**Background**

We supply a large gift and mail-order house with tin figures for adult collectors. Their next series needs a tinplate wind-up astronaut robot that walks and sparks, in the manner of the 1960s. It stands on a shelf most of its life and is wound now and then to amuse visitors. Our customer reopens the price every year, so the cost has to be low from the start, not worked down later.

**Goals**

- It stands about 125 mm tall, to match the other figures of the series.
- Its feet visibly step in turn. One full wind carries it at least 1.2 m, for at least 20 s, over a hard, level floor.
- Sparks show in its chest while it walks, in a dim room and without a battery.
- Each arm can be turned by hand and stays where it is put.
- Whatever wears away in making sparks is an ordinary shop item, and a repairer can renew it without new parts from us.

**Constraints**

- Volume: 30,000 a year.
- Cost: no more than 9 euros ex works, with tooling spread over three years.
- Packing: the figure lies in a tray 95 mm wide. Loose accessories have a pocket of their own.
- Mass: no more than 120 g, for the postage band.
- Abuse: people go on winding after the spring is tight. It must take 0.18 N m at the key without damage.
- Use: indoors and dry, on tables and smooth floors.
- Market: sold to adults only, and marked so. Small loose pieces and plain sheet edges are acceptable where the period style has them.

The choice of processes and suppliers is open.

The designer's answer:

**1. What one wind has to pay for**

Three things share one spring: the walk, the sparks and a brake that makes the run last 20 s. The hardest load is the hand. 0.18 N m is 180 N mm, two and a half times what the wound spring gives, and it passes through key, arbor, spring and frame.

**2. The discs roll, and the feet only step**

Feet that carry the figure on 5 mm cranks would have to lift 120 g, or 1.2 N. That takes up to 1.2 × 5 = 6 N mm at the axle, more than the mean 4 N mm I can find there (decision 3). So two 21 mm steel discs carry the front and roll 66 mm a turn. Each foot hangs on a pin 5 mm off the disc's centre, and its heel slides on a fixed rod through a slot. The cranks stand half a turn apart. Each toe still touches the floor briefly and lifts its disc by some 0.4 mm.

The back carries nearly half the weight. A skid there would drag about as hard as the discs can grip, so two 10 mm wheels trail through slots in the base cap.

**3. One gear stage from spring to axle**

1.2 m needs 18 turns of the axle. The key winds 4.5 turns, and 56 : 10 teeth make 25 of them, or 1.66 m without slip. A second stage of 4.4 would leave less than 1 N mm at the axle on average.

The mainspring is 10 × 0.2 mm strip with about 800 mm free: 210,000 × 10 × 0.2³ / 12 × 2π / 800 = 11 N mm a turn. It gives 72 N mm wound and 22 where the figure stops, with an average bending stress of 6 × 72 / (10 × 0.2²) = 1,080 MPa when wound.

| | Spring | Less the flint | At the axle, 90 % mesh |
|---|---|---|---|
| Wound | 72 N mm | 52 | 8 |
| Mean | 47 | 27 | 4 |
| At the stop | 22 | 2 | next to none |

A ratchet of 0.3 mm spring strip lets the key wind without turning the gear.

**4. Sparks on a small budget**

A standard 2.4 × 5 mm lighter flint rubs at 4 mm radius on a ring of self-adhesive P60 cloth, cut in two halves. Three stages, 56 : 10, 44 : 10 and 44 : 22, turn the ring 49 times for each turn of the main gear. At 0.15 N and a friction of 0.5 the flint takes 0.15 × 0.5 × 4 × 49 / 0.9³ = 20 N mm of the spring. At 0.5 N it would take 67, and the wound motor would all but stall. A lighter's force is therefore out of reach, and a soft 0.1 mm leaf spring presses the flint.

The ring wears too, and lies behind a motor plate that the staked crank discs hold on. A closed ring could not be renewed there, and one with a single slit would have to be bent hard round the spindle. Each half is laid flat on the wheel from the front, with the frame shut: wheel and plate leave 8 − 3.2 = 4.8 mm for cloth of 0.5 mm.

The pinion behind the spark wheel is brass like the others. Acetal would save 1.6 g and the hobbing, but it is not self-extinguishing and could burn.

**5. A rattling brake**

A ten-toothed star wheel on the third spindle knocks a weighted pallet to and fro, which takes up the torque left over. Both are 1.2 mm C45 steel.

**6. The motor is a unit of its own**

Two 0.5 mm steel plates stand 16 mm apart, on three bridges bent from the right one and tabbed through the left. Every shaft runs in plain holes with 0.15 mm play. The heel rod doubles as the spring's anchor, which saves a pillar. Near the axle the plates' front edges back up the front shell and keep it off the main gear's teeth.

**7. Two shells make head, body and legs**

Separate head, trunk and legs would need three pairs of draw dies and two more joints. Two 0.22 mm tinplate shells need one pair, and the price aim decides for them. The back laps 2 mm over the front, and four tabs close the seam. The notches for axle, arbor and heel rod open toward the seam, so the shells close over a finished motor.

The window is 1.4 mm polycarbonate with a 1 mm flange glued behind its opening. Sparks strike it, so it is a V0 grade.

**8. Arms in one pressing**

A second half for each arm would add a draw die per side. The brief accepts plain edges, so each arm is one 0.25 mm pressing, open toward the body, with a flat plate across its upper part. A coil spring draws the shoulder rivet's flange on the shell with 5 N, for about 5 N mm of friction. Even with all its 3 g at the fist the arm needs only 0.03 × 30 = 0.9 N mm.

**9. A loose key**

The bow has to turn outboard of the right foot. Left on, this key would make the figure 96 mm wide, too much for the tray. The stem alone ends 47 mm from the middle, and the key goes in the accessory pocket.

**Making**

- Shells, base cap, arms, feet and soles: blanked and drawn tinplate, with tabs in place of screws or solder.
- Motor and shoulder plates, gears, discs, star wheel and pallet: stamped flat, the right motor plate also bent.
- Shafts, pins, hubs, collars, flint holder and shoulder rivets: cold-headed from wire or slugs. Shoulders set each pressed piece's place. The arbor is then hardened and tempered.
- Brass pinions: headed blanks, hobbed.
- Window and spring core: moulded. Key: die-cast zinc.
- Mainspring, ratchet, flint leaf and shoulder springs: spring steel.
- Bought: flint, self-adhesive P60 cloth, shoulder clips (DIN 6799, 3.2) and two leaf rivets.
- There are no cables or hoses.

**Assembly and service**

1. Lay the right plate on a nest. Press in the heel rod, then stand arbor, main gear, ratchet, axle and the loaded spindles in it.
2. Add the spring core and the tied mainspring.
3. Rivet the flint's leaf on the bare left plate. Close the frame, draw off the tie and pinch the stem's ears.
4. Glue the window into the front shell and fit the arms.
5. Lay the motor in the back shell, add the front, fit the base cap and fold the tabs.
6. Stake the discs on the axle, slide on the feet and press on the collars.
7. Wind it, and try the walk and the sparks.

To renew the flint, a repairer opens the base cap's two tabs and the seam's four, and crimps a new flint into its cup.

To renew the ring, the repairer also holds the crank discs, draws the flint back through the left plate and cuts two new halves from the cloth. Each old half is peeled off and replaced from the front. Between the two, the discs are let on by 180 / (4.4 × 2) = 20°, which brings the spark wheel half round.

**Check against the brief**

- Height about 125 mm: met, 124.1 mm.
- Tray width 95 mm: met, 86.2 mm from stem to far toe pin, key off.
- Mass 120 g: to be tested. Estimates run from 90 to 103 g.
- 1.2 m and 20 s: to be tested. I expect about 1.6 m and 25 s. The last turns are weak, since the flint then takes nearly all the torque.
- Feet step in turn: met, by the half turn between the cranks and the 2 × 5 = 10 mm that each toe pin rises.
- Visible sparks: to be tested. At 0.15 N they will be faint, the leaf's force falls to 0.07 N as the flint wears, and the window is dark red. If they don't show with a worn flint, the window needs a lighter tint.
- Arms stay put: to be tested. The friction has a margin of five on paper.
- Renewable wear parts: to be tested. Flint and P60 cloth are shop items, and both can be reached with the frame shut (decision 4), but the tabs tire each time they are opened, and how many openings they bear is still to be found. Whether the cut edges of the ring's halves stay down under the flint has to be tried.
- 0.18 N m at the key: to be tested. The stem sees about 100 MPa at its ears. Averaged over the loaded halves of the arbor's flats, the acetal core takes about 50 MPa, which is near its limit, and the thin ratchet 180 / (4 × 0.75 × 0.375 × 0.3) = 530 MPa, which may dent a soft square. The arbor is therefore hardened and tempered to 1,000 MPa, and yields at about 900. Whether its ears can still be pinched has to be tried. If the core gives, its 3 mm seat must be longer. The key's socket, the spring's hooks and the heel rod have still to be worked out.
- 9 euros: not costed. Parts, assembly and tooling over 90,000 figures must be priced before release. The two shells, one-piece arms, tabbed joints and shared heel rod serve it.
- Marked for adults only: open. The marking isn't in the model yet, and needs a wording and a place.

One weak spot remains. The star wheel and pallet are not hardened, so their wear has to be measured over many winds. If they wear fast, they must be hardened.

The release waits for all the tests above, the costing and the marking. Two trials come first: the ring's cut edges under the flint, and the pinching of the hardened arbor's ears.

design.py (build123d, millimetres) builds the pieces and their assembly, and ends with product, the parts list, where each made piece names the folder of its shop programs. Its other words: bodies: what moves as one, the first standing still; joins: how the copies of a body hold; joints: a tree, each at 0 in the pose drawn; loops: pins that close a linkage; couples: gears, screws, belts and cables; followers: pushed along until they touch; rolls: how it runs on the floor; springs: their two ends; order: each copy with the way it comes from, and how far; show: about six seconds of the product at work; along: threaded on before the wire is fixed; beside: lies by the product; pushed: stays until it is moved on; bends: pressed aside as the other moves; yearly: how many are made in a year; spec: the ratings, loads, sizes and flows of such a product. Part 1 of 2:

FILE: design.py
"""Clockwork tinplate astronaut: two drawn shells, a spring motor with a spark wheel, and two feet on cranks."""

import math
from bisect import bisect
from functools import cache
from itertools import accumulate

from build123d import *

# The figure faces -y, its left is +x, and the edge of the seam lies at y = 0. A place in the side view is (y, z).


def polar(length, degrees, start=(0, 0)):
    return start[0] + length * math.cos(math.radians(degrees)), start[1] + length * math.sin(math.radians(degrees))


def bearing(start, end):
    return math.degrees(math.atan2(end[1] - start[1], end[0] - start[0]))


HANDS = LEFT, RIGHT = 1, -1
FRONT, BACK = -1, 1

# Sheet
TIN, ARM_TIN = 0.22, 0.25
TAB_W, TAB_THINNER = 3.2, 0.03
TAB_TIN = TIN - TAB_THINNER
SLOT_PLAY = 0.2

# Body: height, half width at the seam, depth and fullness of the front, depth and fullness of the back
BODY_ROWS = [
    (0, 10.9, 15.9, 8, 15.8, 7),  # leg column
    (16, 11, 16.5, 8, 16, 7),
    (24, 11.4, 17, 8, 16, 7),
    (27.5, 12.3, 17.4, 6.5, 16.2, 6),  # knees
    (29.5, 14.2, 17.9, 4.8, 16.4, 4.6),
    (31.5, 16.2, 18.3, 3.9, 16.7, 3.6),
    (35, 17.7, 18.7, 3.6, 17, 3.1),  # thighs
    (42, 19.1, 19.1, 3.4, 17.5, 3),
    (46.5, 20.1, 19.8, 3.3, 18, 3.3),
    (50.5, 21.5, 21.2, 3.2, 18.5, 3.9),
    (55, 22.1, 22, 3.3, 19, 4.4),  # hips
    (58.5, 21.7, 21.6, 3.3, 19, 4.4),
    (62.5, 20.5, 20.5, 3.7, 18.5, 4),  # waist
    (66.5, 21.4, 21.1, 3.4, 18.5, 3.6),
    (73, 23.3, 22, 3.2, 19, 3.4),
    (80, 24.6, 22.2, 3.1, 19, 3.4),  # chest
    (85, 25, 22.1, 3, 19, 3.2),
    (89, 25, 21.6, 2.7, 18.5, 3),
    (93, 25, 20.2, 2.3, 17.5, 2.8),
    (96.5, 24.5, 18.2, 2.1, 16, 2.4),  # shoulders
    (99, 22.4, 16.4, 2, 15, 2.4),
    (101, 19.3, 16.3, 2, 14.2, 2.3),  # helmet's collar
    (104, 16.4, 15.8, 2.1, 13.5, 2.3),
    (109, 14.6, 14.5, 2.1, 12.8, 2.3),
    (114, 13.7, 13, 2.1, 12, 2.3),
    (118, 12.8, 11, 2.2, 11, 2.4),
    (121.3, 10.6, 8.2, 2.3, 9.4, 2.4),
    (123.4, 6.6, 4.6, 2.2, 7, 2.3),
    (124.1, 3, 1.8, 2, 5, 2.2),  # crown
]
BODY_SECTIONS, SECTION_POINTS = 100, 48
WALL_DRAFT = 0.02
SKIRT = 8  # straight wall that the dies draw beyond the seam
PACK_Z, PACK_HALF, PACK_RISE = 79, (23.5, 20.5), 1  # raised chest pack
VISOR_Z, VISOR_HALF, VISOR_RISE = 111, (11, 9.5), 0.7  # raised visor
GROOVE_Z, GROOVE_W, GROOVE_DEEP = (25, 48), 3, 1  # groove between the thighs
LAP, LAP_PLAY, JOGGLE = 2, 0.1, 0.6  # the back's lip laps over the front's rim, and steps in behind it
LIP = LAP_PLAY + TIN
JOGGLE_Y, JOGGLE_SLOPE, JOGGLE_R, BACK_Y = LAP + 0.25, 75, 0.4, 3.5
SEAM_TABS = (42.5, 111.3)  # heights of the tabs at thighs and helmet
AXLE_NOTCH, ARBOR_NOTCH, ROD_NOTCH = 4.6, 4.4, 2.4  # the shells slide over the shafts and the heel rod

# Base cap
CAP_Z, CAP_H, CAP_SIZE, CAP_R, CAP_DRAFT, CAP_EDGE = 2.8, 3, (23, 33.2), 3.4, 6, 0.8
SHELL_Z = CAP_Z + TIN + 0.3
TRAIL_D, TRAIL_X, TRAIL_SLOT = 10, 6, (2, 10)  # two wheels trail through slots in the cap and carry the back
TRAIL = (9.5, TRAIL_D / 2)

# Window
WINDOW_Z, WINDOW_W = (59.6, 81.7), (22, 27.6)
WINDOW_PROUD, WINDOW_FLANGE, WINDOW_WALL, WINDOW_PLAY = 0.15, 1.5, 1, 0.2  # flange behind the opening
STUD_ROWS = [(61.9, 7.9), (68, 8.5), (74, 9.3), (79.2, 10.2)]  # height, and x of the outer studs
STUD_D, STUD_H = 3.4, 0.9
PIP_Z, PIP_X, PIP_D, PIP_H = 70.9, 3.1, 1.2, 0.35

# Arms, about the shoulder: inner edge (y, z), outer edge (y, z), depth
SHOULDER = (1.5, 89)
SHOULDER_X = max(row[1] for row in BODY_ROWS)
ARM_ROWS = [
    (-7.7, 0, 7.7, 0, 7.8),  # shoulder
    (-7.8, -2.6, 7.6, -7, 7.6),
    (-8.4, -5.2, 6.6, -14.5, 7.3),
    (-9.6, -7.2, 3, -20.3, 6.9),  # elbow, with a wide crook
    (-11.4, -8.6, -3, -22.3, 6.6),
    (-14, -9.4, -10.5, -20.2, 6.2),
    (-17, -9.3, -16, -17.9, 5.7),  # wrist
    (-20, -7.7, -19.6, -18.1, 6.9),
    (-23.2, -6.9, -23.2, -18.3, 7.7),  # fist
]
SHOULDER_DOME, FIST_DOME, ARM_FULL, ARM_SINK = 7.7, 6, 2.4, 1
ARM_LIFT = {LEFT: -3.5, RIGHT: 0}  # set by hand; the arms are open toward the body, with the raw rims of a collector's piece
SHOULDER_SHEET, SHOULDER_EAR = 0.4, 3.8  # plate that closes the upper arm, on an ear of the front shell
PLATE_ELBOW, PLATE_NOSE = (-1, -9), -10.5  # the plate leaves the forearm open, from this corner and this edge on
ARM_TABS, ARM_TAB_W = [(-9, -2.5), (0, 9), (9, -2), (7, -19)], 2.2  # each tab lies in a notch of the plate
JOURNAL_D, SHOULDER_FLANGE, SHOULDER_GAP = 4, 6, 0.7  # the rivet is staked in the plate and turns in the ear
SHOULDER_HOLE = JOURNAL_D + 0.1
COIL_WIRE, COIL_D, COIL_TURNS, COIL_FREE, COIL_L = 0.5, 5.5, 2.5, 6, 3.5  # draws the flange on the ear with 5 N, for 5 N mm of friction
CLIP_GROOVE, CLIP_D, CLIP_T, CLIP_MOUTH = 3.2, 7, 0.6, 2.7  # DIN 6799

# Cranks and feet
DISC_D, DISC_X, WHEEL_SHEET = 21, 14.9, 0.6
AXLE = (-11, DISC_D / 2)
THROW, CRANK_ANGLE = 5, {LEFT: 251, RIGHT: 71}
WIRE, KNURL, RUN_PLAY = 2, 0.08, 0.15  # a knurl stands this much over the wire and the bore that it grips
HUB_D, HUB_L, HUB_HEAD, SPIGOT_AF, STAKE_H = 4.2, 2.2, 0.7, 3.2, 0.4
HUB_SPIGOT, AXLE_FLATS, AXLE_HEAD = (2.8, 3.6), 1.4, 2.6  # flats on axle and hubs keep the cranks half a turn apart
AXLE_HALF = DISC_X + WHEEL_SHEET + HUB_HEAD
AXLE_SEAT, SHAFT_BODY = 2.2, 2.8  # the pinion's seat, and the body that each pressed piece stops on
PIN_L, PIN_SPACER, PIN_TENON, PIN_HEAD, PIN_END = 23.7, (2.8, 3.3), 1.5, 2.4, 1.6
COLLAR_D, COLLAR_L, COLLAR_FLANGE = 3.2, 2.4, (4.6, 0.4)
COLLAR_X = 36
HEEL, ROD_D, ROD_L, ROD_PILLAR = (8.5, 12), 1.8, 66, 2.6  # the rod is a pillar of the motor, and ends inside the feet
FOOT_X, FOOT_W, FOOT_L, FOOT_H, FOOT_R = 27.3, 18, 35, 11, 2.5
TOE, PIN_H = 6, 4.4  # the pin lies this far behind the toe and above the sole
FOOT_DRAFT, TOE_SLOPE = 6, 20
SOLE_H, SOLE_EDGE, SOLE_PLAY = 2, 0.6, 0.15
CHANNEL_W, CHANNEL_H = 5, 0.55  # the foot's tabs lie sunk in this channel
FOOT_RIM = CHANNEL_H + TIN - PIN_H

# Motor frame
PLATE, PLATE_X, PLATE_R = 0.5, 8, 1
PLATE_Z, PLATE_Y, PLATE_CHEST = (CAP_Z + TIN, 81), (-14, 14), 55
FRONT_WAIST = [(-16.5, 75), (-16.5, 66), (-6.5, 57), (-6.5, 29)]
GUARD_Z, GUARD_PLAY = 15, 0.05  # at this height the plates meet the front shell, and keep it off the main gear's teeth
REAR_WAIST = [(PLATE_Y[1], 14), (6, 20), (6, 33), (PLATE_Y[1], 39)]
BRIDGES = [((-0.5, 4.9), -90), ((12.2, 46), 0), ((-4, 79.2), 90)]  # place, and the edge that each is bent up from
BRIDGE_W, BEND_R, RELIEF = 7, 0.5, 1
CAP_TAB_Y, BACK_TAB_Z, PLATE_TAB_L, TAB_POINT = -9, 76.5, 2.2, 0.8
SIGHTS = [((-1, 14), 10), ((-0.5, 32.5), 6), ((4, 49), 8), ((-1, 63), 10)]  # holes that lighten the plates and let the oil can in
END_PLAY = 0.15  # of each shaft at each plate, and of the main gear on its seat
SHAFT_X = PLATE_X - END_PLAY

# Gear train: a turn of the key gives 5.6 turns of the axle and 49 of the spark wheel
MODULE, PRESSURE_ANGLE, SHIFT, BACKLASH = 0.5, 20, 0.35, 0.1
MAIN_TEETH, WHEEL_TEETH, PINION_TEETH, SPARK_TEETH = 56, 44, 10, 22
ARBOR = polar(MODULE * (MAIN_TEETH + PINION_TEETH) / 2, 57, AXLE)
SECOND = polar(MODULE * (MAIN_TEETH + PINION_TEETH) / 2, 85, ARBOR)
THIRD = polar(MODULE * (WHEEL_TEETH + PINION_TEETH) / 2, 100, SECOND)
SPARK = polar(MODULE * (WHEEL_TEETH + SPARK_TEETH) / 2, 120, THIRD)
MAIN_SHEET, THICK_SHEET, PINION_L = 0.8, 1.2, 3
WHEEL_HOLES, MAIN_HOLES = (6.1, 5, 5.2), (10.5, 8, 2.8)  # radius, count and diameter
SPARK_PINION_L, SPARK_RECESS = 2.4, (3.2, 0.6)
PIVOT_D, PIVOT_L, PIVOT_POINT, SEAT_L = 1.5, 1.5, 0.45, 3.5
SPINDLE_STOP, SECOND_STOP, TRAIL_STOP = 2, 3.8, TRAIL_X - THICK_SHEET / 2  # half the length of a spindle's body

# Arbor, key, ratchet and mainspring
ARBOR_SQUARE, ARBOR_R, ARBOR_NOSE, ARBOR_ANGLE = 2.5, 0.5, -47, -40
KEY_EAR_X, KEY_EAR, EAR_W, BITE_DEEP = -36.6, (2, 0.5), 0.8, 0.3  # two pinched ears stop the key
ARBOR_JOURNAL, ARBOR_FLANGE, ARBOR_PIVOT, JOURNAL_OUT = 3.2, (5.5, 0.85), (2, 2.3), 0.8
KEY_SHANK, KEY_SOCKET, KEY_PLAY, KEY_DRAFT = (4.4, 13), 10, 0.3, 0.5  # the loose key goes on the stem's 2.5 square
KEY_BOW, KEY_SHEET, KEY_LOBE, KEY_PITCH, KEY_HOLE = 14, 1.2, 10, 13, 5
KEY_AT = (-9, 24)
MAIN_X = ARBOR_FLANGE[1] - SHAFT_X
RATCHET_SHEET, RATCHET_HUB, RATCHET_SLOTS, SLOT_SIZE = 0.3, 7, 8, (2.8, 2.6)
PAWL_R, PAWL_W, PAWL_L, PAWL_TIP, PAWL_DIP, PAWL_BEND = 7.5, 2, 5.5, 3, 15, 1.4  # the slot's rear edge backs the long tip
RATCHET_X = MAIN_X + MAIN_SHEET + END_PLAY
SPRING_W, SPRING_T, SPRING_HALF_TURNS, SPRING_PITCH = 10, 0.2, 27, 0.54
SPRING_EASE = (4, 0.1)  # the first half turn hugs the core, and so many after it widen by so much more
CORE_D, CORE_L, CORE_FLANGE, CORE_NOSE, CORE_DRAFT = 10, SPRING_W + 0.2, (12, 0.8), 6, 0.6
CORE_SLOT, CORE_GRIP, CORE_SEAT = 1, 0.06, (1.5, 4.5)  # a hooked slot for the spring's tail; between two drafts the bore is pressed on the square
CORE_POCKETS = (3.1, 2, 1.5)  # radius, diameter and floor of the three that keep the walls even
CORE_X = SHAFT_X - CORE_L
SPRING_X = CORE_X + CORE_L / 2
SPRING_TAIL, SPRING_BEND, SPRING_BARB, SPRING_HOOK = 2, 0.9, 165, 190  # both ends are hooks
SPRING_INNER = (CORE_D + SPRING_T) / 2 + 0.02
WIND_TURNS, REST_TURNS = 4.5, 2  # the key winds the coil tight on the core; run down, the flint's drag still holds two turns

# Governor: a star wheel rattles a weighted pallet
STAR_TEETH, STAR_D, STAR_ROOT, STAR_POINT, TIP_R = 10, 17, 11.4, 0.67, 0.5
PALLET_CENTRES, PALLET_ANGLE = 13.2, 35
PALLET = polar(PALLET_CENTRES, PALLET_ANGLE, THIRD)
SPINDLES = [SECOND, THIRD, SPARK, PALLET, TRAIL]
PALLET_SPAN, PALLET_BITE, PALLET_NOSE, PALLET_ARM = 2.5 * 360 / STAR_TEETH, 0.8, 2.6, 2
BOB_D, BOB_ARM, BOB_ANGLE, PALLET_SWING = 9, 12, 48, 12

# Spark unit
SPARK_D, EMERY_T, EMERY_BORE, EMERY_GAP = 12, 0.5, 4, 0.2
FLINT_D, FLINT_L = 2.4, 5
FLINT = polar(4, 90, SPARK)
FLINT_X = SPINDLE_STOP + THICK_SHEET + EMERY_T
HOLDER_D, HOLDER_CUP, HOLDER_FLOOR = 3.2, 1.5, 0.6  # the flint is crimped in this cup, and 3.5 of it can be used
LEAF_T, LEAF_W, LEAF_FOOT, LEAF_L, LEAF_STEP, LEAF_BEND = 0.1, 3.7, (8.5, 4.6), 20, 45, 0.5
LEAF_FREE, LEAF_WINDOW = 21, 4.3  # 6.7 mm of preload: 0.15 N on a new flint and 0.07 N on a spent one, which it follows through the plate
LEAF_RIVET, LEAF_RIVET_HOLE, RIVET_AT = (1.5, 2.6, 0.9), 1.6, (2.3, 6.8)


# Shapes that several pieces share

def strip(steps, thick, width, point=0):
    """Sheet bent along a centre line that leaves the origin toward +x. A number is a straight, (degrees, radius) a bend to the left; point cuts the end's corners."""
    sides = []
    for side in (thick / 2, -thick / 2):
        at, way, edges = (0, side), 0, []
        for step in steps:
            if isinstance(step, tuple):
                turn, hand = step[0], math.copysign(1, step[0])
                radius = step[1] - hand * side
                centre = polar(radius, way + 90 * hand, at)
                arc = [polar(radius, way - 90 * hand + turn * k / 2, centre) for k in range(3)]
                edges.append(Edge.make_three_point_arc(*arc))
                at, way = arc[-1], way + turn
            else:
                edges.append(Edge.make_line(at, at := polar(step, way, at)))
        sides.append((edges, at))
    ends = [Edge.make_line((0, thick / 2), (0, -thick / 2)), Edge.make_line(sides[0][1], sides[1][1])]
    face = Face(Wire([ends[0], *sides[0][0], ends[1], *sides[1][0][::-1]]))
    solid = Solid.extrude(face.moved(Location((0, 0, -width / 2))), (0, 0, width))
    return solid.chamfer(point, None, [e for e in solid.edges() if math.dist(tuple(e.center())[:2], tuple(ends[1].center())[:2]) < 0.01 and abs(e.center().Z) > 0.01]) if point else solid


def developed(steps):
    """The length of such a centre line."""
    return sum(math.radians(abs(step[0])) * step[1] if isinstance(step, tuple) else step for step in steps)


def tab(root, way, toward, steps, thick, width, folded=True, point=0):
    """A tab that leaves root along way and folds toward the given side; straight and as long before it is folded."""
    return strip(steps if folded else [developed(steps)], thick, width, point).moved(Plane(root, x_dir=way, z_dir=Vector(way).cross(Vector(toward))).location)


def fold(through, tin, leg):
    """The steps of a tinplate tab that passes through a sheet and is laid flat behind it."""
    return [through - (tin + TAB_THINNER) / 2, (90, tin + 0.01), leg]


def blend(rows, count, along):
    """Rows at even steps, on curves that pass through the given ones without overshooting."""
    steps = [math.dist(along(a), along(b)) for a, b in zip(rows, rows[1:])]
    run = [0, *accumulate(steps)]
    rates = [[(v - u) / h for u, v in zip(a, b)] for a, b, h in zip(rows, rows[1:], steps)]
    slopes = [rates[0], *([2 * p * q / (p + q) if p * q > 0 else 0 for p, q in zip(a, b)] for a, b in zip(rates, rates[1:])), rates[-1]]
    out = []
    for s in (run[-1] * i / (count - 1) for i in range(count)):
        k = min(bisect(run, s), len(steps)) - 1
        t, h = (s - run[k]) / steps[k], steps[k]
        weights = ((1 + 2 * t) * (1 - t) ** 2, t * t * (3 - 2 * t), t * (1 - t) ** 2 * h, t * t * (t - 1) * h)
        out.append([sum(w * v for w, v in zip(weights, column)) for column in zip(rows[k], rows[k + 1], slopes[k], slopes[k + 1])])
    return out


def evenly(points, count):
    """count + 1 points at even steps along a fine polyline."""
    run = [0, *accumulate(math.dist(a, b) for a, b in zip(points, points[1:]))]
    out = []
    for s in (run[-1] * k / count for k in range(count + 1)):
        i = min(bisect(run, s), len(points) - 1) - 1
        out.append(tuple(a + (b - a) * (s - run[i]) / (run[i + 1] - run[i]) for a, b in zip(points[i], points[i + 1])))
    return out


def arch(full, count=160):
    """Half a unit oval from (1, 0) to (-1, 0); full is 2 for an ellipse, and larger for a squarer one."""
    ways = [(math.cos(math.pi * k / count), abs(math.sin(math.pi * k / count))) for k in range(count + 1)]
    return [(c * (r := (abs(c) ** full + s ** full) ** (-1 / full)), s * r) for c, s in ways]


def section(points):
    """A smooth line through the points, closed by a straight one."""
    return Wire([Edge.make_spline(points, parameters=list(range(len(points)))), Edge.make_line(points[-1], points[0])])


def ramp(t):
    t = min(max(t, 0), 1)
    return t * t * (3 - 2 * t)


def teeth(count, shift):
    """The outline of an involute gear, with a tooth on +x."""
    pitch, angle = MODULE * count / 2, math.radians(PRESSURE_ANGLE)
    base, root, tip = pitch * math.cos(angle), pitch - MODULE * (1.25 - shift), pitch + MODULE * (1 + shift)
    involute = lambda r: math.tan(a := math.acos(min(base / r, 1))) - a
    half = lambda r: math.degrees((math.pi / 2 + 2 * shift * math.tan(angle) - BACKLASH / 2 / MODULE) / count + involute(pitch) - involute(r))
    start = max(base, root)
    with BuildLine() as tooth:
        for side in (-1, 1):
            ThreePointArc(*(polar(r, side * half(r)) for r in (start, (start + tip) / 2, tip)))
            if root < base:
                Line(polar(root, side * half(root)), polar(base, side * half(base)))
        Line(polar(tip, -half(tip)), polar(tip, half(tip)))
        Line(polar(root, half(root)), polar(root, 360 / count - half(root)))
    return Face(Wire([edge.rotate(Axis.Z, 360 * k / count) for k in range(count) for edge in tooth.edges()]))


def hexagon(across_flats):
    with BuildSketch() as hexagonal:
        RegularPolygon(across_flats / 2, 6, major_radius=False)
    return hexagonal.sketch


def flatted(across_flats, d):
    """A circle with two flats, which face x."""
    with BuildSketch() as outline:
        Circle(d / 2)
        Rectangle(across_flats, 2 * d, mode=Mode.INTERSECT)
    return outline.sketch


# Body

@cache
def body_rows():
    return blend(BODY_ROWS, BODY_SECTIONS, lambda row: row[:3])


def relief(x, z):
    """How far the chest pack and the visor stand out of the front, and the thighs' groove sinks into it."""
    oval = lambda half, middle, full: (abs(x / half[0]) ** full + abs((z - middle) / half[1]) ** full) ** (1 / full)
    pack, visor = ramp((1.06 - oval(PACK_HALF, PACK_Z, 2.6)) / 0.16), ramp((1.1 - oval(VISOR_HALF, VISOR_Z, 3)) / 0.24)
    groove = ramp((z - GROOVE_Z[0]) / 8) * ramp((GROOVE_Z[1] - z) / 6) * math.exp(-(x / GROOVE_W) ** 2)
    return PACK_RISE * pack + VISOR_RISE * visor - GROOVE_DEEP * groove


def body_line(row, side):
    """The level line round the front or the back, from the left skirt to the right one."""
    z, half, front, front_full, back, back_full = row
    start, depth, full = (0, front, front_full) if side == FRONT else (BACK_Y, back - BACK_Y + JOGGLE, back_full)
    line = []
    for u, v in arch(full):
        x, out = half * u * (1 - WALL_DRAFT * depth * v / max(half, 8)), depth * v
        line.append((x, start + side * (out + (side == FRONT) * relief(x, z) * ramp(out / 8)), z))
    return [(half, start - side * SKIRT, z), *line, (-half, start - side * SKIRT, z)]


@cache
def body_grid(side):
    """Points on the front or the back, each with its outward normal."""
    grid = [[Vector(p) for p in evenly(body_line(row, side), SECTION_POINTS)] for row in body_rows()]
    near = lambda items, k: (items[max(k - 1, 0)], items[min(k + 1, len(items) - 1)])
    return [[(p, ((near(line, j)[1] - near(line, j)[0]).cross(near(grid, i)[1][j] - near(grid, i)[0][j]) * side).normalized())
             for j, p in enumerate(line)] for i, line in enumerate(grid)]


@cache
def skin(side, out, low=BODY_ROWS[0][0], high=BODY_ROWS[-1][0]):
    """The solid within the front or the back between two heights, grown by out."""
    lines = [line for line in body_grid(side) if low - 0.01 <= line[0][0].Z <= high + 0.01]
    sections = []
    for line in lines:
        points = [p + normal * out for p, normal in line]
        for end in (0, -1):  # an inner skin runs out through the outer one's skirt
            points[end] += Vector(0, side * out / 2, 0)
        if line is lines[0] or line is lines[-1]:
            level = line[0][0].Z + out
            points = [Vector(p.X, p.Y, level) for p in points]
        sections.append(section(points))
    return Solid.make_loft(sections)


def row_at(z):
    rows = body_rows()
    k = bisect([row[0] for row in rows], z)
    return [a + (b - a) * (z - rows[k - 1][0]) / (rows[k][0] - rows[k - 1][0]) for a, b in zip(rows[k - 1], rows[k])]


def skin_y(side, x, z):
    """Where the outside of the front or the back lies."""
    line = body_line(row_at(z), side)[1:-1]
    a, b = next((a, b) for a, b in zip(line, line[1:]) if a[0] >= x >= b[0])
    return a[1] + (b[1] - a[1]) * (a[0] - x) / (a[0] - b[0]) - (side == BACK) * JOGGLE


def seam_at(hand, z):
    """A point on the outside of the front shell's rim, and the outward normal there."""
    slope = row_at(z + 0.5)[1] - row_at(z - 0.5)[1]
    return Vector(hand * row_at(z)[1], LAP, z), Vector(hand, 0, -slope).normalized()


def seam_outline(out, y):
    rim = [p + Vector(normal.X, 0, normal.Z).normalized() * out for p, normal in (line[0] for line in body_grid(FRONT))]
    levels = [1 + out / 2, *(p.Z for p in rim[2:-1]), BODY_ROWS[-1][0] + out]
    left, right = ([(hand * p.X, y, z) for p, z in zip(rim[1:], levels)] for hand in HANDS)
    return Wire([Edge.make_spline(left), Edge.make_line(left[-1], right[-1]), Edge.make_spline(right[::-1]), Edge.make_line(right[0], left[0])])


@cache
def back_form(wall):
    """The solid within the back shell's outside, or its inside, with the lip and its joggle."""
    centre = (LIP - JOGGLE_R, JOGGLE_Y - JOGGLE_R * math.tan(math.radians(JOGGLE_SLOPE / 2)))
    bend = [polar(JOGGLE_R - wall, JOGGLE_SLOPE * k / 2, centre) for k in range(3)]
    end = polar(LIP + JOGGLE + 0.1, 90 + JOGGLE_SLOPE, bend[-1])
    lip = Solid.make_loft([seam_outline(*place) for place in ((LIP - wall, BACK_Y - SKIRT - 2 - wall), *bend, end)], ruled=True)
    return lip.fuse(skin(BACK, -JOGGLE - wall).split(Plane.XZ.offset(-(2 * bend[-1][1] + end[1]) / 3), keep=Keep.BOTTOM))


def window_outline(out):
    with BuildSketch(Plane.XZ) as outline:
        corners = [(hand * (w / 2 + out), z + way * out) for w, z, way in zip(WINDOW_W, WINDOW_Z, (-1, 1)) for hand in (-way, way)]
        Polygon(corners[1], corners[0], corners[3], corners[2], align=None)
        fillet(outline.vertices(), 0.6 + out)
    return outline.sketch


def side_notch(at, width, side):
    """A round-ended notch in the front or the back, from a shaft's place out past the rim, in the side view."""
    with BuildSketch(Plane.YZ) as notch:
        with Locations(at):
            Circle(width / 2)
            Rectangle(abs(at[0]) + LAP + 1, width, align=(Align.MIN if side == FRONT else Align.MAX, Align.CENTER))
    return notch.sketch


def front_trim():
    """What the trimming leaves of the front shell: all before the rim, and an ear for each shoulder."""
    with BuildPart() as kept:
        with BuildSketch(Plane.YZ):
            with Locations((LAP, SHELL_Z)):
                Rectangle(40, 130, align=(Align.MAX, Align.MIN))
            with Locations(SHOULDER):
                Circle(SHOULDER_EAR)
        extrude(amount=30, both=True)
    return kept.part


def seam_tabs(folded, thick=TAB_TIN):
    steps = [0.45, (180, (TAB_TIN + TIN) / 4 + LIP / 2 + 0.02), 2.2]
    return [tab(rim - normal * TIN / 2, (0, 1, 0), normal, steps, thick, TAB_W, folded) for rim, normal in (seam_at(hand, z) for hand in HANDS for z in SEAM_TABS)]


def make_front_shell(folded=True):
    with BuildPart() as shell:
        add(skin(FRONT, 0))
        add(skin(FRONT, -TIN), mode=Mode.SUBTRACT)
        add(front_trim(), mode=Mode.INTERSECT)
        extrude(side_notch(AXLE, AXLE_NOTCH, FRONT), 30, both=True, mode=Mode.SUBTRACT)
        extrude(side_notch(ARBOR, ARBOR_NOTCH, FRONT), 30, dir=(RIGHT, 0, 0), mode=Mode.SUBTRACT)
        extrude(window_outline(0), 40, dir=(0, FRONT, 0), mode=Mode.SUBTRACT)
        with BuildSketch(Plane.YZ):
            with Locations(SHOULDER):
                Circle(SHOULDER_HOLE / 2)
        extrude(amount=30, both=True, mode=Mode.SUBTRACT)
        add(seam_tabs(folded))
    return shell.part


def seam_slots():
    """Slots in the joggle for the front shell's tabs, seen from the front."""
    with BuildSketch(Plane.XZ) as slots:
        for rim, normal in (seam_at(hand, z) for hand in HANDS for z in SEAM_TABS):
            middle = rim - normal * (TIN / 2 + 0.02)
            with Locations(Location((middle.X, middle.Z), bearing((0, 0), (normal.X, normal.Z)))):
                Rectangle(TIN + 0.15, TAB_W + 2 * SLOT_PLAY)
    return slots.sketch


def motor_slots(y):
    """Slots for a tab of each motor plate, at y in their sketch."""
    with BuildSketch() as slots:
        with Locations(*((hand * (PLATE_X + PLATE / 2), y) for hand in HANDS)):
            Rectangle(PLATE + SLOT_PLAY, TAB_W + SLOT_PLAY)
    return slots.sketch


def back_trim():
    """What the trimming leaves of the back shell: all behind the lip's edge, notched round the shoulder ears."""
    with BuildPart() as kept:
        with BuildSketch(Plane.YZ):
            with Locations((0, SHELL_Z)):
                Rectangle(40, 130, align=(Align.MIN, Align.MIN))
            with Locations((SHOULDER[0] - 2, SHOULDER[1])):
                SlotCenterToCenter(4, 2 * (SHOULDER_EAR + SLOT_PLAY), mode=Mode.SUBTRACT)
        extrude(amount=30, both=True)
    return kept.part


def make_back_shell():
    with BuildPart() as shell:
        add(back_form(0))
        add(back_form(TIN), mode=Mode.SUBTRACT)
        add(back_trim(), mode=Mode.INTERSECT)
        extrude(side_notch(HEEL, ROD_NOTCH, BACK), 30, both=True, mode=Mode.SUBTRACT)
        extrude(seam_slots(), BACK_Y, dir=(0, BACK, 0), mode=Mode.SUBTRACT)
        extrude(Plane.XZ * motor_slots(BACK_TAB_Z), 30, dir=(0, BACK, 0), mode=Mode.SUBTRACT)
    return shell.part


def cap_form(wall, high=CAP_H):
    """The solid within the base cap's outside, or its inside; its floor lies at z = 0."""
    with BuildPart() as form:
        with BuildSketch(Plane.XY.offset(wall)):
            RectangleRounded(CAP_SIZE[0] - 2 * wall, CAP_SIZE[1] - 2 * wall, CAP_R - wall)
        extrude(amount=high, taper=-CAP_DRAFT)
        fillet(form.edges().group_by(Axis.Z)[0], CAP_EDGE - wall)
    return form.part


def cap_slots():
    """For the motor's tabs and the trailing wheels"""
    with BuildSketch() as slots:
        add(motor_slots(CAP_TAB_Y))
        with Locations(*((hand * TRAIL_X, TRAIL[0]) for hand in HANDS)):
            RectangleRounded(*TRAIL_SLOT, 0.3)
    return slots.sketch


def make_base_cap():
    with BuildPart() as cap:
        add(cap_form(0))
        add(cap_form(TIN), mode=Mode.SUBTRACT)
        extrude(cap_slots(), 1, both=True, mode=Mode.SUBTRACT)
    return cap.part


WINDOW_BACK = TIN + 0.05 + WINDOW_WALL


def window_skin(out):
    return skin(FRONT, out, WINDOW_Z[0] - 10, WINDOW_Z[1] + 10)


def studs():
    """The domes on the window: the centre and radius of each one's ball."""
    rows = [*((z, x, STUD_D, STUD_H) for z, x in STUD_ROWS), (PIP_Z, PIP_X, PIP_D, PIP_H)]
    for z, outer, d, h in rows:
        radius = (d * d / 4 + h * h) / (2 * h)
        for x in (outer * k / 3 for k in (-3, -1, 1, 3)):
            yield (x, skin_y(FRONT, x, z) - WINDOW_PROUD - h + radius, z), radius


def window_pane():
    """What shows through the opening, as a solid block."""
    with BuildPart() as pane:
        add(window_skin(WINDOW_PROUD))
        extrude(window_outline(-WINDOW_PLAY), 30, dir=(0, FRONT, 0), mode=Mode.INTERSECT)
        for centre, radius in studs():
            with Locations(centre):
                Sphere(radius)
    return pane.part


def window_hollow():
    """The room behind the window, with a dimple in each stud that keeps the wall even."""
    with BuildPart() as hollow:
        add(window_skin(-WINDOW_BACK))
        for (x, y, z), radius in studs():
            if radius > STUD_D / 2:
                with Locations((x, y + WINDOW_PROUD + WINDOW_BACK, z)):
                    Sphere(radius - 0.2)
    return hollow.part


def make_window():
    with BuildPart() as window:
        add(window_skin(WINDOW_WALL - WINDOW_BACK))
        extrude(window_outline(WINDOW_FLANGE), 30, dir=(0, FRONT, 0), mode=Mode.INTERSECT)
        add(window_pane())
        add(window_hollow(), mode=Mode.SUBTRACT)
    return window.part


# Arms: the shoulder's axis is z, and the rim lies at z = 0

@cache
def arm_form(wall):
    """The solid within the left arm's outside, or its inside, from the rim up."""
    rows = blend(ARM_ROWS, 26, lambda r: ((r[0] + r[2]) / 2, (r[1] + r[3]) / 2))
    rungs = []
    for k, row in enumerate(rows):
        before, after = rows[max(k - 1, 0)], rows[min(k + 1, len(rows) - 1)]
        inner, outer = Vector(row[:2]), Vector(row[2:4])
        across = (outer - inner).normalized()
        slant = [abs(across.cross((Vector(after[i:i + 2]) - Vector(before[i:i + 2])).normalized()).Z) for i in (0, 2)]
        rise = (after[4] - before[4]) / (sum(math.dist(after[i:i + 2], before[i:i + 2]) for i in (0, 2)) / 2)
        rungs.append((inner + across * wall / slant[0], outer - across * wall / slant[1], row[4] + ARM_SINK - wall * math.hypot(1, rise)))

    def dome(rung, length, way):
        inner, outer, depth = rung
        middle, half = (inner + outer) / 2, (outer - inner) / 2
        ahead = Vector(half.Y, -half.X).normalized() * way * (length - wall)
        return [(middle + ahead * v - half * u, middle + ahead * v + half * u, depth * u) for u, v in evenly(arch(ARM_FULL if way > 0 else 2)[:77], 9)[1:]]

    sections = []
    for inner, outer, depth in [*dome(rungs[0], SHOULDER_DOME, -1)[::-1], *rungs, *dome(rungs[-1], FIST_DOME, 1)]:
        middle, half = (inner + outer) / 2, (outer - inner) / 2
        sections.append(section([middle + half * u + Vector(0, 0, depth * v - ARM_SINK) for u, v in evenly(arch(ARM_FULL), 16)]))
    return Solid.make_loft(sections).split(Plane.XY, keep=Keep.TOP)


@cache
def arm_rim(wall):
    """The outline of the arm at its rim."""
    return arm_form(wall).faces().sort_by(Axis.Z)[0]


def arm_tab_roots():
    """The middle of the rim at each tab, and the way inward from there."""
    for place in ARM_TABS:
        outside = Vertex(*place, 0)
        rim = arm_rim(ARM_TIN / 2).closest_points(outside)[0]
        yield rim, (rim - Vector(outside)).normalized()


def arm_tabs(folded, thick=ARM_TIN - TAB_THINNER):
    return [tab(rim, (0, 0, -1), inward, fold(SHOULDER_SHEET, ARM_TIN, 1.5), thick, ARM_TAB_W, folded) for rim, inward in arm_tab_roots()]


def make_left_arm(folded=True):
    with BuildPart() as arm:
        add(arm_form(0))
        add(arm_form(ARM_TIN), mode=Mode.SUBTRACT)
        add(arm_tabs(folded))
    return arm.part


def make_right_arm(folded=True):
    with BuildPart() as arm:
        add(make_left_arm(folded))
        mirror(about=Plane.XY, mode=Mode.REPLACE)
    return arm.part


def make_shoulder_plate():
    with BuildPart() as plate:
        with BuildSketch():
            add(arm_rim(0))
            with Locations(PLATE_ELBOW):
                RectangleRounded(40, 30, 2, align=(Align.MAX, Align.MAX), mode=Mode.SUBTRACT)
            with Locations((PLATE_NOSE, 0)):
                Rectangle(40, 30, align=(Align.MAX, Align.MAX), mode=Mode.SUBTRACT)
            with Locations(*(Location(rim + inward * SLOT_PLAY, bearing((0, 0), (inward.X, inward.Y))) for rim, inward in arm_tab_roots())):
                Rectangle(2, ARM_TAB_W + SLOT_PLAY, align=(Align.MAX, Align.CENTER), mode=Mode.SUBTRACT)
            add(hexagon(SPIGOT_AF + 0.04), mode=Mode.SUBTRACT)
        extrude(amount=SHOULDER_SHEET, dir=(0, 0, 1))
    return plate.part


GROOVE_AT, GROOVE_L = TIN + COIL_L, CLIP_T + 0.05
JOURNAL_L = GROOVE_AT + GROOVE_L + 1


def make_shoulder_rivet(staked=True):
    """Its flange lies on the shell's ear at z = 0. The hexagon is staked in the shoulder plate, and the groove takes the clip."""
    with BuildPart() as rivet:
        Cylinder(JOURNAL_D / 2, JOURNAL_L, align=(Align.CENTER, Align.CENTER, Align.MAX))
        chamfer(rivet.edges().group_by(Axis.Z)[0], 0.3)
        Cylinder(SHOULDER_FLANGE / 2, SHOULDER_GAP, align=(Align.CENTER, Align.CENTER, Align.MIN))
        with Locations((0, 0, SHOULDER_GAP)):
            add(spigot(hexagon(SPIGOT_AF), SHOULDER_SHEET, 0, staked))
        with BuildSketch(Plane.XY.offset(-GROOVE_AT)):
            Circle(JOURNAL_D)
            Circle(CLIP_GROOVE / 2, mode=Mode.SUBTRACT)
        extrude(amount=-GROOVE_L, mode=Mode.SUBTRACT)
    return rivet.part


def make_shoulder_spring():
    return make_washer((COIL_D - 2 * COIL_WIRE, COIL_D, COIL_L))


def make_shoulder_clip():
    with BuildPart() as clip:
        with BuildSketch():
            Circle(CLIP_D / 2)
            Circle(CLIP_GROOVE / 2, mode=Mode.SUBTRACT)
            Rectangle(CLIP_D, CLIP_MOUTH, align=(Align.MIN, Align.CENTER), mode=Mode.SUBTRACT)
        extrude(amount=CLIP_T)
    return clip.part


def make_washer(size):
    with BuildPart() as washer:
        with BuildSketch():
            Circle(size[1] / 2)
            Circle(size[0] / 2, mode=Mode.SUBTRACT)
        extrude(amount=size[2])
    return washer.part


# Feet: the toe pin's axis is x, and the heel lies toward +y

FOOT_INSET = TIN + SOLE_PLAY


def foot_form(wall, below=1):
    """The solid within the foot's outside, or its inside. It reaches below the rim."""
    top = FOOT_H - PIN_H - wall
    lean = lambda degrees, z: FOOT_INSET + wall / math.cos(math.radians(degrees)) + (z - FOOT_RIM) * math.tan(math.radians(degrees))
    levels = (FOOT_RIM - below - wall, top)
    with BuildPart() as form:
        with BuildSketch(Plane.YZ):
            Polygon(*((FOOT_L - TOE - lean(FOOT_DRAFT, z), z) for z in levels), *((lean(TOE_SLOPE, z) - TOE, z) for z in levels[::-1]), align=None)
        extrude(amount=FOOT_W, both=True)
        with BuildSketch(Plane.XZ):
            Polygon(*((FOOT_W / 2 - lean(FOOT_DRAFT, z), z) for z in levels), *((lean(FOOT_DRAFT, z) - FOOT_W / 2, z) for z in levels[::-1]), align=None)
        extrude(amount=FOOT_L, both=True, mode=Mode.INTERSECT)
        fillet([e for e in form.edges() if e.center().Z > FOOT_RIM], FOOT_R - wall)
    return form.part


def foot_tab_roots():
    """The middle of the rim at the toe's and the heel's tab, and the way inward."""
    return [(FOOT_INSET + TIN / 2 - TOE, 1), (FOOT_L - TOE - FOOT_INSET - TIN / 2, -1)]


def foot_tabs(folded, thick=TAB_TIN):
    return [tab((0, y, FOOT_RIM), (0, 0, -1), (0, way, 0), fold(TIN, TIN, 2.2), thick, TAB_W, folded) for y, way in foot_tab_roots()]


def heel_slot():
    with BuildSketch(Plane.YZ) as slot:
        with Locations((math.dist(AXLE, HEEL), 0)):
            SlotCenterToCenter(2 * THROW + 0.4, ROD_D + 0.3)
    return slot.sketch


def make_foot(hand, folded=True):
    with BuildPart() as foot:
        add(foot_form(0))
        add(foot_form(TIN), mode=Mode.SUBTRACT)
        split(bisect_by=Plane.XY.offset(FOOT_RIM), keep=Keep.TOP)
        with BuildSketch(Plane.YZ):
            Circle(WIRE / 2 + 0.1)
        extrude(amount=FOOT_W, both=True, mode=Mode.SUBTRACT)
        extrude(heel_slot(), FOOT_W, dir=(-hand, 0, 0), mode=Mode.SUBTRACT)  # in the inner wall
        add(foot_tabs(folded))
    return foot.part


def make_left_foot(folded=True):
    return make_foot(LEFT, folded)


def make_right_foot(folded=True):
    return make_foot(RIGHT, folded)


def sole_form(wall, high=SOLE_H):
    """The solid within the sole's outside, or its inside."""
    flat, run = CHANNEL_W / 2 + wall / 5, 3 * CHANNEL_H
    with BuildPart() as form:
        with BuildSketch(Plane.XY.offset(wall - PIN_H)):
            with Locations((0, FOOT_L / 2 - TOE)):
                RectangleRounded(FOOT_W - 2 * wall, FOOT_L - 2 * wall, FOOT_R + FOOT_INSET - wall)
        extrude(amount=high)
        fillet(form.edges().group_by(Axis.Z)[0], SOLE_EDGE - wall)
        with BuildSketch(Plane.XZ):
            with Locations((0, wall - PIN_H)):
                Polygon((-flat - 2 * run, -CHANNEL_H), (flat + 2 * run, -CHANNEL_H), (flat, CHANNEL_H), (-flat, CHANNEL_H), align=None)
        extrude(amount=FOOT_L, both=True, mode=Mode.SUBTRACT)
    return form.part


def sole_slots():
    with BuildSketch() as slots:
        with Locations(*((0, y + way * 0.04) for y, way in foot_tab_roots())):
            Rectangle(TAB_W + SLOT_PLAY, TIN + 0.15)
    return slots.sketch


def make_sole():
    with BuildPart() as sole:
        add(sole_form(0))
        add(sole_form(TIN), mode=Mode.SUBTRACT)
        extrude(sole_slots(), -PIN_H, mode=Mode.SUBTRACT)
    return sole.part


# Turning pieces: the axis is z

def spigot(outline, sheet, bore, staked, head=STAKE_H, d=HUB_D):
    """The stub that drives a stamping, from z = 0 up, with its end staked over the sheet; bore is the area of the hole through it."""
    tail = head * (math.pi * d ** 2 / 4 - bore) / (outline.area - bore)
    with BuildPart() as stub:
        extrude(outline, sheet + (0 if staked else tail), dir=(0, 0, 1))
        if staked:
            with BuildSketch(Plane.XY.offset(sheet)):
                Circle(d / 2)
            extrude(amount=head)
            fillet(stub.edges().group_by(Axis.Z)[-1], STAKE_H / 2)
    return stub.part


HUB_BORE = (AXLE_FLATS + 0.04, WIRE + 0.04, 0.4)


def make_hub(staked=True):
    """Its flats in the disc lie as those of its bore on the axle."""
    with BuildSketch() as bore:
        RectangleRounded(*HUB_BORE)
    with BuildPart() as hub:
        Cylinder(HUB_D / 2, HUB_L, align=(Align.CENTER, Align.CENTER, Align.MAX))
        fillet(hub.edges().group_by(Axis.Z)[0], 0.2)
        add(spigot(flatted(*HUB_SPIGOT), WHEEL_SHEET, bore.sketch.area, staked, HUB_HEAD))
        extrude(bore.sketch, 2 * HUB_L, both=True, mode=Mode.SUBTRACT)
    return hub.part


def pinion(bore):
    with BuildPart() as toothed:
        extrude(teeth(PINION_TEETH, SHIFT), PINION_L, dir=(0, 0, -1))
        Hole(bore / 2)
        chamfer([e for e in toothed.edges().group_by(Axis.Z)[0] if e.is_closed], 0.2)
    return toothed.part


def make_axle_pinion():
    return pinion(AXLE_SEAT)


def make_pinion(staked=True):
    with BuildPart() as staking:
        add(pinion(WIRE))
        add(spigot(hexagon(SPIGOT_AF), WHEEL_SHEET, math.pi * WIRE ** 2 / 4, staked))
        Hole(WIRE / 2)
    return staking.part


def make_spark_pinion():
    """The spindle's body enters the recess and stops on its floor."""
    with BuildPart() as toothed:
        extrude(teeth(SPARK_TEETH, SHIFT), SPARK_PINION_L, dir=(0, 0, -1))
        CounterBoreHole(WIRE / 2, SPARK_RECESS[0] / 2, SPARK_RECESS[1])
    return toothed.part


def wheel(outline, hole, sheet):
    """A stamping with the hole for its hub, pinion or spindle."""
    with BuildPart() as stamping:
        with BuildSketch():
            add(outline)
            add(hole, mode=Mode.SUBTRACT)
        extrude(amount=sheet, dir=(0, 0, 1))
    return stamping.part


def pressed_on(outline):
    """A thick stamping that sits straight on a spindle's knurl."""
    with BuildSketch() as hole:
        Circle(WIRE / 2)
    return wheel(outline, hole.sketch, THICK_SHEET)


def make_trailing_wheel():
    with BuildSketch() as disc:
        Circle(TRAIL_D / 2)
    return pressed_on(disc.sketch)


def make_crank_disc():
    with BuildSketch() as disc:
        Circle(DISC_D / 2)
        with Locations((THROW, 0)):
            Circle(PIN_TENON / 2 + 0.025, mode=Mode.SUBTRACT)
    return wheel(disc.sketch, flatted(*(size + 0.04 for size in HUB_SPIGOT)), WHEEL_SHEET)


def make_wheel():
    with BuildSketch() as gear:
        add(teeth(WHEEL_TEETH, -SHIFT))
        with PolarLocations(*WHEEL_HOLES[:2]):
            Circle(WHEEL_HOLES[2] / 2, mode=Mode.SUBTRACT)
    return wheel(gear.sketch, hexagon(SPIGOT_AF + 0.04), WHEEL_SHEET)


def make_spark_wheel():
    with BuildSketch() as disc:
        Circle(SPARK_D / 2)
    return pressed_on(disc.sketch)


def make_emery_half():
    """Half a ring, which can be laid on the spark wheel from the front with the frame shut."""
    with BuildPart() as half:
        with BuildSketch():
            Circle((SPARK_D - 1) / 2)
            Circle(EMERY_BORE / 2, mode=Mode.SUBTRACT)
            with Locations((0, EMERY_GAP / 2)):
                Rectangle(SPARK_D, SPARK_D, align=(Align.CENTER, Align.MAX), mode=Mode.SUBTRACT)
        extrude(amount=EMERY_T)
    return half.part


def make_star_wheel():
    with BuildSketch() as star:
        Polygon(*(polar(STAR_ROOT / 2 if k % 2 else STAR_D / 2 + STAR_POINT, 180 * k / STAR_TEETH) for k in range(2 * STAR_TEETH)), align=None)
        fillet(star.vertices(), TIP_R)
    return pressed_on(star.sketch)


def make_pallet():
    """An anchor with a square nose on each arm, and a bob; the star wheel's centre lies on -x."""
    star, half = (-PALLET_CENTRES, 0), PALLET_SPAN / 2
    nose = polar(STAR_D / 2 - PALLET_BITE - TIP_R * (math.sqrt(2) - 1), half, star)
    inner, outer = (polar(PALLET_NOSE * math.sqrt(2), half + way * 45, nose) for way in (-1, 1))
    arm = [polar(math.dist(star, inner), half / 3, star), inner, nose, outer, polar(PALLET_ARM, half - 45, outer), (0, 2 * PALLET_ARM), (1.5 * PALLET_ARM, 0.7 * PALLET_ARM)]
    with BuildSketch() as anchor:
        Polygon(*arm[::-1], *((x, -y) for x, y in arm), align=None)
        fillet(anchor.vertices(), TIP_R)
        with Locations(Rotation(0, 0, BOB_ANGLE)):
            Rectangle(BOB_ARM, 1.2 * PALLET_ARM, align=(Align.MIN, Align.CENTER))
            with Locations((BOB_ARM, 0)):
                Circle(BOB_D / 2)
    return pressed_on(anchor.sketch)


def pawl_frame():
    """Where a pawl starts to dip, so that its tip lies square on the end of its slot."""
    reach = PAWL_BEND * math.sin(math.radians(PAWL_DIP)) + PAWL_TIP * math.cos(math.radians(PAWL_DIP)) + RATCHET_SHEET / 2 * math.sin(math.radians(PAWL_DIP))
    return PAWL_R, reach + 0.02 - SLOT_SIZE[0] / 2


def make_main_gear():
    with BuildPart() as gear:
        with BuildSketch():
            add(teeth(MAIN_TEETH, -SHIFT))
            Circle((ARBOR_JOURNAL + RUN_PLAY) / 2, mode=Mode.SUBTRACT)
            with PolarLocations(PAWL_R, RATCHET_SLOTS):
                RectangleRounded(SLOT_SIZE[1], SLOT_SIZE[0], 0.3, mode=Mode.SUBTRACT)
            with PolarLocations(*MAIN_HOLES[:2], 180 / MAIN_HOLES[1]):
                Circle(MAIN_HOLES[2] / 2, mode=Mode.SUBTRACT)
        extrude(amount=MAIN_SHEET, dir=(0, 0, 1))
    return gear.part


def ratchet_outline(tips=0):
    """The ratchet in the flat: a hub, two spokes and two springy pawls."""
    y = pawl_frame()[1]
    root = y + PAWL_L
    with BuildSketch() as flat:
        Circle(RATCHET_HUB / 2)
        for turn in (0, 180):
            with Locations(Rotation(0, 0, turn)):
                Polygon((PAWL_R + PAWL_W / 2, y - tips), (PAWL_R + PAWL_W / 2, root + PAWL_W), (PAWL_R - PAWL_W, root + PAWL_W), (-1.5, 2), (2, 1.5),
                        (PAWL_R - PAWL_W, root - 0.5), (PAWL_R - PAWL_W / 2, root - 0.5), (PAWL_R - PAWL_W / 2, y - tips), align=None)
        fillet([v for v in flat.vertices() if abs(v.Y) > root - 1 or abs(v.X) < RATCHET_HUB / 2 - 0.1], 0.4)
        RectangleRounded(ARBOR_SQUARE + 0.05, ARBOR_SQUARE + 0.05, ARBOR_R - 0.1, mode=Mode.SUBTRACT)
    return flat.sketch


def make_ratchet():
    with BuildPart() as ratchet:
        extrude(ratchet_outline(), RATCHET_SHEET, dir=(0, 0, 1))
        for way in (1, -1):  # the tips dip into the main gear's slots
            add(tab((way * PAWL_R, way * pawl_frame()[1], RATCHET_SHEET / 2), (0, -way, 0), (0, 0, -1), [(PAWL_DIP, PAWL_BEND), PAWL_TIP], RATCHET_SHEET, PAWL_W))
    return ratchet.part


STEM_END = -PLATE_X - PLATE - JOURNAL_OUT
ARBOR_CORNERS = (ARBOR_SQUARE - 2 * ARBOR_R) * math.sqrt(2) + 2 * ARBOR_R


def arbor_profile():
    """From the round nose: the stem, the right journal, the flange, the main gear's seat, the drive and the left pivot, as (radius, z)."""
    stem, journal, flange, pivot, end = ARBOR_CORNERS / 2, ARBOR_JOURNAL / 2, ARBOR_FLANGE[0] / 2, ARBOR_PIVOT[0] / 2, SHAFT_X + ARBOR_PIVOT[1]
    return [(stem, ARBOR_NOSE + stem), (stem, STEM_END), (journal, STEM_END + 0.3), (journal, -SHAFT_X), (flange, -SHAFT_X), (flange, MAIN_X), (journal, MAIN_X), (journal, RATCHET_X),
            (stem, RATCHET_X), (stem, SHAFT_X - 0.3), (stem - 0.3, SHAFT_X), (pivot, SHAFT_X), (pivot, end - PIVOT_POINT), (pivot - PIVOT_POINT, end), (0, end)]


ARBOR_SQUARES = [(ARBOR_NOSE, STEM_END), (RATCHET_X, SHAFT_X)]

def make_arbor(pinched=True):
    """Round where it runs, and square for the key, the ratchet and the spring's core. Hardened and tempered, or the ratchet could dent it."""
    with BuildPart() as arbor:
        with BuildSketch(Plane.XZ):
            with BuildLine():
                TangentArc((0, ARBOR_NOSE), arbor_profile()[0], tangent=(1, 0))
                Polyline(*arbor_profile(), (0, ARBOR_NOSE))
            make_face()
        revolve(axis=Axis.Z)
        for start, end in ARBOR_SQUARES:
            with BuildSketch(Plane.XY.offset(start)):
                Circle(ARBOR_JOURNAL)
                RectangleRounded(ARBOR_SQUARE, ARBOR_SQUARE, ARBOR_R + 0.02, mode=Mode.SUBTRACT)
            extrude(amount=end - start, mode=Mode.SUBTRACT)
        if pinched:  # two jaws bite beside each ear and raise it
            with BuildSketch(Plane.XY.offset(KEY_EAR_X)):
                with GridLocations(0, ARBOR_SQUARE, 1, 2):
                    Rectangle(2 * ARBOR_SQUARE, 2 * BITE_DEEP)
            extrude(amount=KEY_EAR[0] / 2, both=True, mode=Mode.SUBTRACT)
            with BuildSketch(Plane.YZ):
                with Locations((0, KEY_EAR_X)):
                    RectangleRounded(ARBOR_SQUARE + 2 * KEY_EAR[1], KEY_EAR[0] + 0.2, 0.4)
            extrude(amount=EAR_W / 2, both=True)
    return arbor.part


def key_socket():
    """The square hollow in the key's shank, with a lead-in at y = 0."""
    mouth = ARBOR_SQUARE + KEY_PLAY
    with BuildPart() as socket:
        for size, deep, taper in ((mouth, KEY_SOCKET, KEY_DRAFT), (mouth + 0.5, 0.5, 30)):
            with BuildSketch(Plane.ZX):
                RectangleRounded(size, size, ARBOR_R + (size - mouth) / 2)
            extrude(amount=deep, taper=taper)
    return socket.part


def key_form():
    """A butterfly bow on a square shank that lies along y."""
    with BuildPart() as form:
        with BuildSketch(Plane.ZX) as shank:
            half, top = KEY_SHANK[0] / 2, KEY_SHANK[0] / 2 - 0.1
            Polygon((half, -top), (half, top), (0, half), (-half, top), (-half, -top), (0, -half), align=None)
            fillet([v for v in shank.vertices() if abs(v.X) > 1], 1)
        extrude(amount=KEY_SHANK[1])
        with BuildSketch():
            with Locations((0, KEY_BOW)):
                Rectangle(KEY_PITCH, KEY_LOBE / 2)
                with GridLocations(KEY_PITCH, 0, 2, 1):
                    Circle(KEY_LOBE / 2)
                    Circle(KEY_HOLE / 2, mode=Mode.SUBTRACT)
        extrude(amount=KEY_SHEET / 2, both=True)
    return form.part


def make_key():
    with BuildPart() as key:
        add(key_form())
        add(key_socket(), mode=Mode.SUBTRACT)
    return key.part


BARB_CENTRE = (SPRING_INNER - SPRING_BEND, 0)
BARB_ROOT, BARB_WAY = polar(SPRING_BEND, SPRING_BARB, BARB_CENTRE), SPRING_BARB - 90
SPRING_START = polar(-SPRING_TAIL, BARB_WAY, BARB_ROOT)
CORE_NOSE_L = CORE_X - RATCHET_X - RATCHET_SHEET


def core_bore():
    """A straight seat that opens toward both ends."""
    with BuildPart() as bore:
        for start, length, taper in ((CORE_SEAT[0], CORE_SEAT[1] - CORE_SEAT[0], 0), (CORE_SEAT[0], -CORE_SEAT[0] - CORE_NOSE_L, -CORE_DRAFT), (CORE_SEAT[1], CORE_L - CORE_SEAT[1], -CORE_DRAFT)):
            with BuildSketch(Plane.XY.offset(start)):
                RectangleRounded(ARBOR_SQUARE - CORE_GRIP, ARBOR_SQUARE - CORE_GRIP, ARBOR_R)
            extrude(amount=length, taper=taper)
    return bore.part


def core_slot():
    """It curls round a finger and runs back under it, so that the spring's barb can leave neither way."""
    finger = SPRING_BEND - SPRING_T / 2
    with BuildSketch() as slot:
        with Locations(BARB_CENTRE):
            with Locations(Rotation(0, 0, SPRING_BARB)):
                Circle(finger + CORE_SLOT)
                Rectangle(4 * CORE_D, CORE_D, align=(Align.CENTER, Align.MIN), mode=Mode.SUBTRACT)
            Rectangle(CORE_D, finger + CORE_SLOT, align=(Align.MIN, Align.MIN))
            Circle(finger, mode=Mode.SUBTRACT)
        with Locations(Location(polar(finger + CORE_SLOT / 2, SPRING_BARB, BARB_CENTRE), BARB_WAY)):
            with Locations((-SPRING_TAIL / 2, 0)):
                SlotCenterToCenter(SPRING_TAIL + 0.4, CORE_SLOT)
    return slot.sketch


def make_spring_core():
    """A drum on the arbor's square. Its flange lies below z = 0, and its nose holds the ratchet on the arbor's shoulder."""
    with BuildPart() as core:
        with BuildSketch():
            Circle(CORE_D / 2)
            add(core_slot(), mode=Mode.SUBTRACT)
        extrude(amount=CORE_L, taper=CORE_DRAFT)
        Cylinder(CORE_FLANGE[0] / 2, CORE_FLANGE[1], align=(Align.CENTER, Align.CENTER, Align.MAX))
        with BuildSketch():
            Circle(CORE_NOSE / 2)
        extrude(amount=-CORE_NOSE_L, taper=2 * CORE_DRAFT)
        with BuildSketch(Plane.XY.offset(CORE_L)):
            with PolarLocations(CORE_POCKETS[0], 3, 90, 270):
                Circle(CORE_POCKETS[1] / 2)
        extrude(amount=CORE_POCKETS[2] - CORE_L, taper=2 * CORE_DRAFT, mode=Mode.SUBTRACT)
        add(core_bore(), mode=Mode.SUBTRACT)
    return core.part


def spring_coils():
    """The radius of each half turn when run down."""
    return [SPRING_INNER + k * SPRING_PITCH / 2 + min(k, SPRING_EASE[0]) * SPRING_EASE[1] for k in range(SPRING_HALF_TURNS + 1)]


def spring_steps():
    """The mainspring's centre line: a barb in the core's slot, half turns that widen, and a hook round the heel rod."""
    radii = spring_coils()
    centre = (sum((-1) ** k * (b - a) for k, (a, b) in enumerate(zip(radii, radii[1:]))), 0)
    rod, hook = polar(math.dist(ARBOR, HEEL), bearing(ARBOR, HEEL) - ARBOR_ANGLE), (ROD_PILLAR + SPRING_T) / 2 + 0.02
    apart = math.dist(centre, rod)
    heading = bearing(centre, rod) + math.degrees(math.asin((hook - radii[-1]) / apart))
    return [SPRING_TAIL, (-SPRING_BARB, SPRING_BEND), *((-180, r) for r in radii[:-1]), (heading - 90, radii[-1]),
            math.sqrt(apart ** 2 - (radii[-1] - hook) ** 2), (-SPRING_HOOK, hook), 2]


def make_mainspring():
    with BuildPart() as spring:
        add(tab((*SPRING_START, 0), (*polar(1, BARB_WAY), 0), (*polar(1, BARB_WAY + 90), 0), spring_steps(), SPRING_T, SPRING_W))
    return spring.part


def shaft(steps, knurls, point):
    """Cylinders (d, length) in a row about z = 0, with pointed ends and raised knurls (d, from, to)."""
    starts = accumulate((length for _, length in steps), initial=-sum(length for _, length in steps) / 2)
    with BuildPart() as wire:
        for (d, length), start in zip(steps, starts):
            with Locations((0, 0, start)):
                Cylinder(d / 2, length, align=(Align.CENTER, Align.CENTER, Align.MIN))
        if point:
            chamfer(wire.edges().group_by(Axis.Z)[0] + wire.edges().group_by(Axis.Z)[-1], point)
        for d, start, end in knurls:
            with BuildSketch(Plane.XY.offset(start)):
                Circle((d + KNURL) / 2)
            extrude(amount=end - start)
    return wire.part


HUB_X = DISC_X - HUB_L
AXLE_STEPS = [(WIRE, HUB_X - SHAFT_X), (AXLE_SEAT, PINION_L), (SHAFT_BODY, 2 * SHAFT_X - PINION_L), (WIRE, HUB_X - SHAFT_X)]
AXLE_KNURLS = [(AXLE_SEAT, 0.4 - SHAFT_X, PINION_L - SHAFT_X)]
ROD_STEPS = [(ROD_D, ROD_L / 2 - PLATE_X), (ROD_PILLAR, 2 * PLATE_X), (ROD_D, ROD_L / 2 - PLATE_X)]
ROD_KNURLS = [(ROD_D, -PLATE_X - 1.2, -PLATE_X), (ROD_D, PLATE_X, PLATE_X + 1.2)]


def make_axle(staked=True):
    """The pinion passes freely over the journal and stops on the body. Each hub stops where its flats end, and the axle is staked over it."""
    with BuildPart() as axle:
        add(shaft(AXLE_STEPS, AXLE_KNURLS, 0))
        for hand in HANDS:
            with Locations(Plane((0, 0, hand * HUB_X), x_dir=(1, 0, 0), z_dir=(0, 0, hand))):
                add(spigot(flatted(AXLE_FLATS, WIRE), AXLE_HALF - HUB_X, 0, staked, d=AXLE_HEAD))
    return axle.part


def make_heel_rod():
    return shaft(ROD_STEPS, ROD_KNURLS, 0.3)


def spindle_sizes(stop):
    """A body with a knurled seat and a pivot at each end, so that each piece has a knurl and a stop of its own."""
    end, seat = [(PIVOT_D, PIVOT_L), (WIRE, SHAFT_X - stop)], min(stop + SEAT_L, SHAFT_X - 0.4)
    return [*end, (SHAFT_BODY, 2 * stop), *end[::-1]], [(WIRE, -seat, -stop), (WIRE, stop, seat)]


def make_spindle():
    return shaft(*spindle_sizes(SPINDLE_STOP), PIVOT_POINT)


def make_second_spindle():
    return shaft(*spindle_sizes(SECOND_STOP), PIVOT_POINT)


def make_trailing_spindle():
    return shaft(*spindle_sizes(TRAIL_STOP), PIVOT_POINT)


PIN_TAIL, PIN_STOP = STAKE_H * (PIN_HEAD / PIN_TENON) ** 2, COLLAR_X - DISC_X - WHEEL_SHEET
PIN_KNURL = (PIN_STOP, PIN_STOP + COLLAR_L)


def make_toe_pin(staked=True):
    """Its spacer lies on the disc at z = 0, and the collar stops on the step at its end."""
    with BuildPart() as pin:
        for d, length in ((PIN_END, PIN_L), (PIN_END + KNURL, PIN_KNURL[1]), (WIRE, PIN_STOP), PIN_SPACER):
            Cylinder(d / 2, length, align=(Align.CENTER, Align.CENTER, Align.MIN))
        chamfer(pin.edges().group_by(Axis.Z)[-1], 0.3)
        Cylinder(PIN_TENON / 2, WHEEL_SHEET + (0 if staked else PIN_TAIL), align=(Align.CENTER, Align.CENTER, Align.MAX))
        if staked:
            with Locations((0, 0, -WHEEL_SHEET)):
                Cylinder(PIN_HEAD / 2, STAKE_H, align=(Align.CENTER, Align.CENTER, Align.MAX))
            fillet(pin.edges().group_by(Axis.Z)[0], STAKE_H / 2)
    return pin.part


def make_collar():
    with BuildPart() as collar:
        Cylinder(COLLAR_D / 2, COLLAR_L, align=(Align.CENTER, Align.CENTER, Align.MIN))
        fillet(collar.edges().group_by(Axis.Z)[-1], 0.2)
        Cylinder(COLLAR_FLANGE[0] / 2, COLLAR_FLANGE[1], align=(Align.CENTER, Align.CENTER, Align.MIN))
        Hole(PIN_END / 2)
    return collar.part
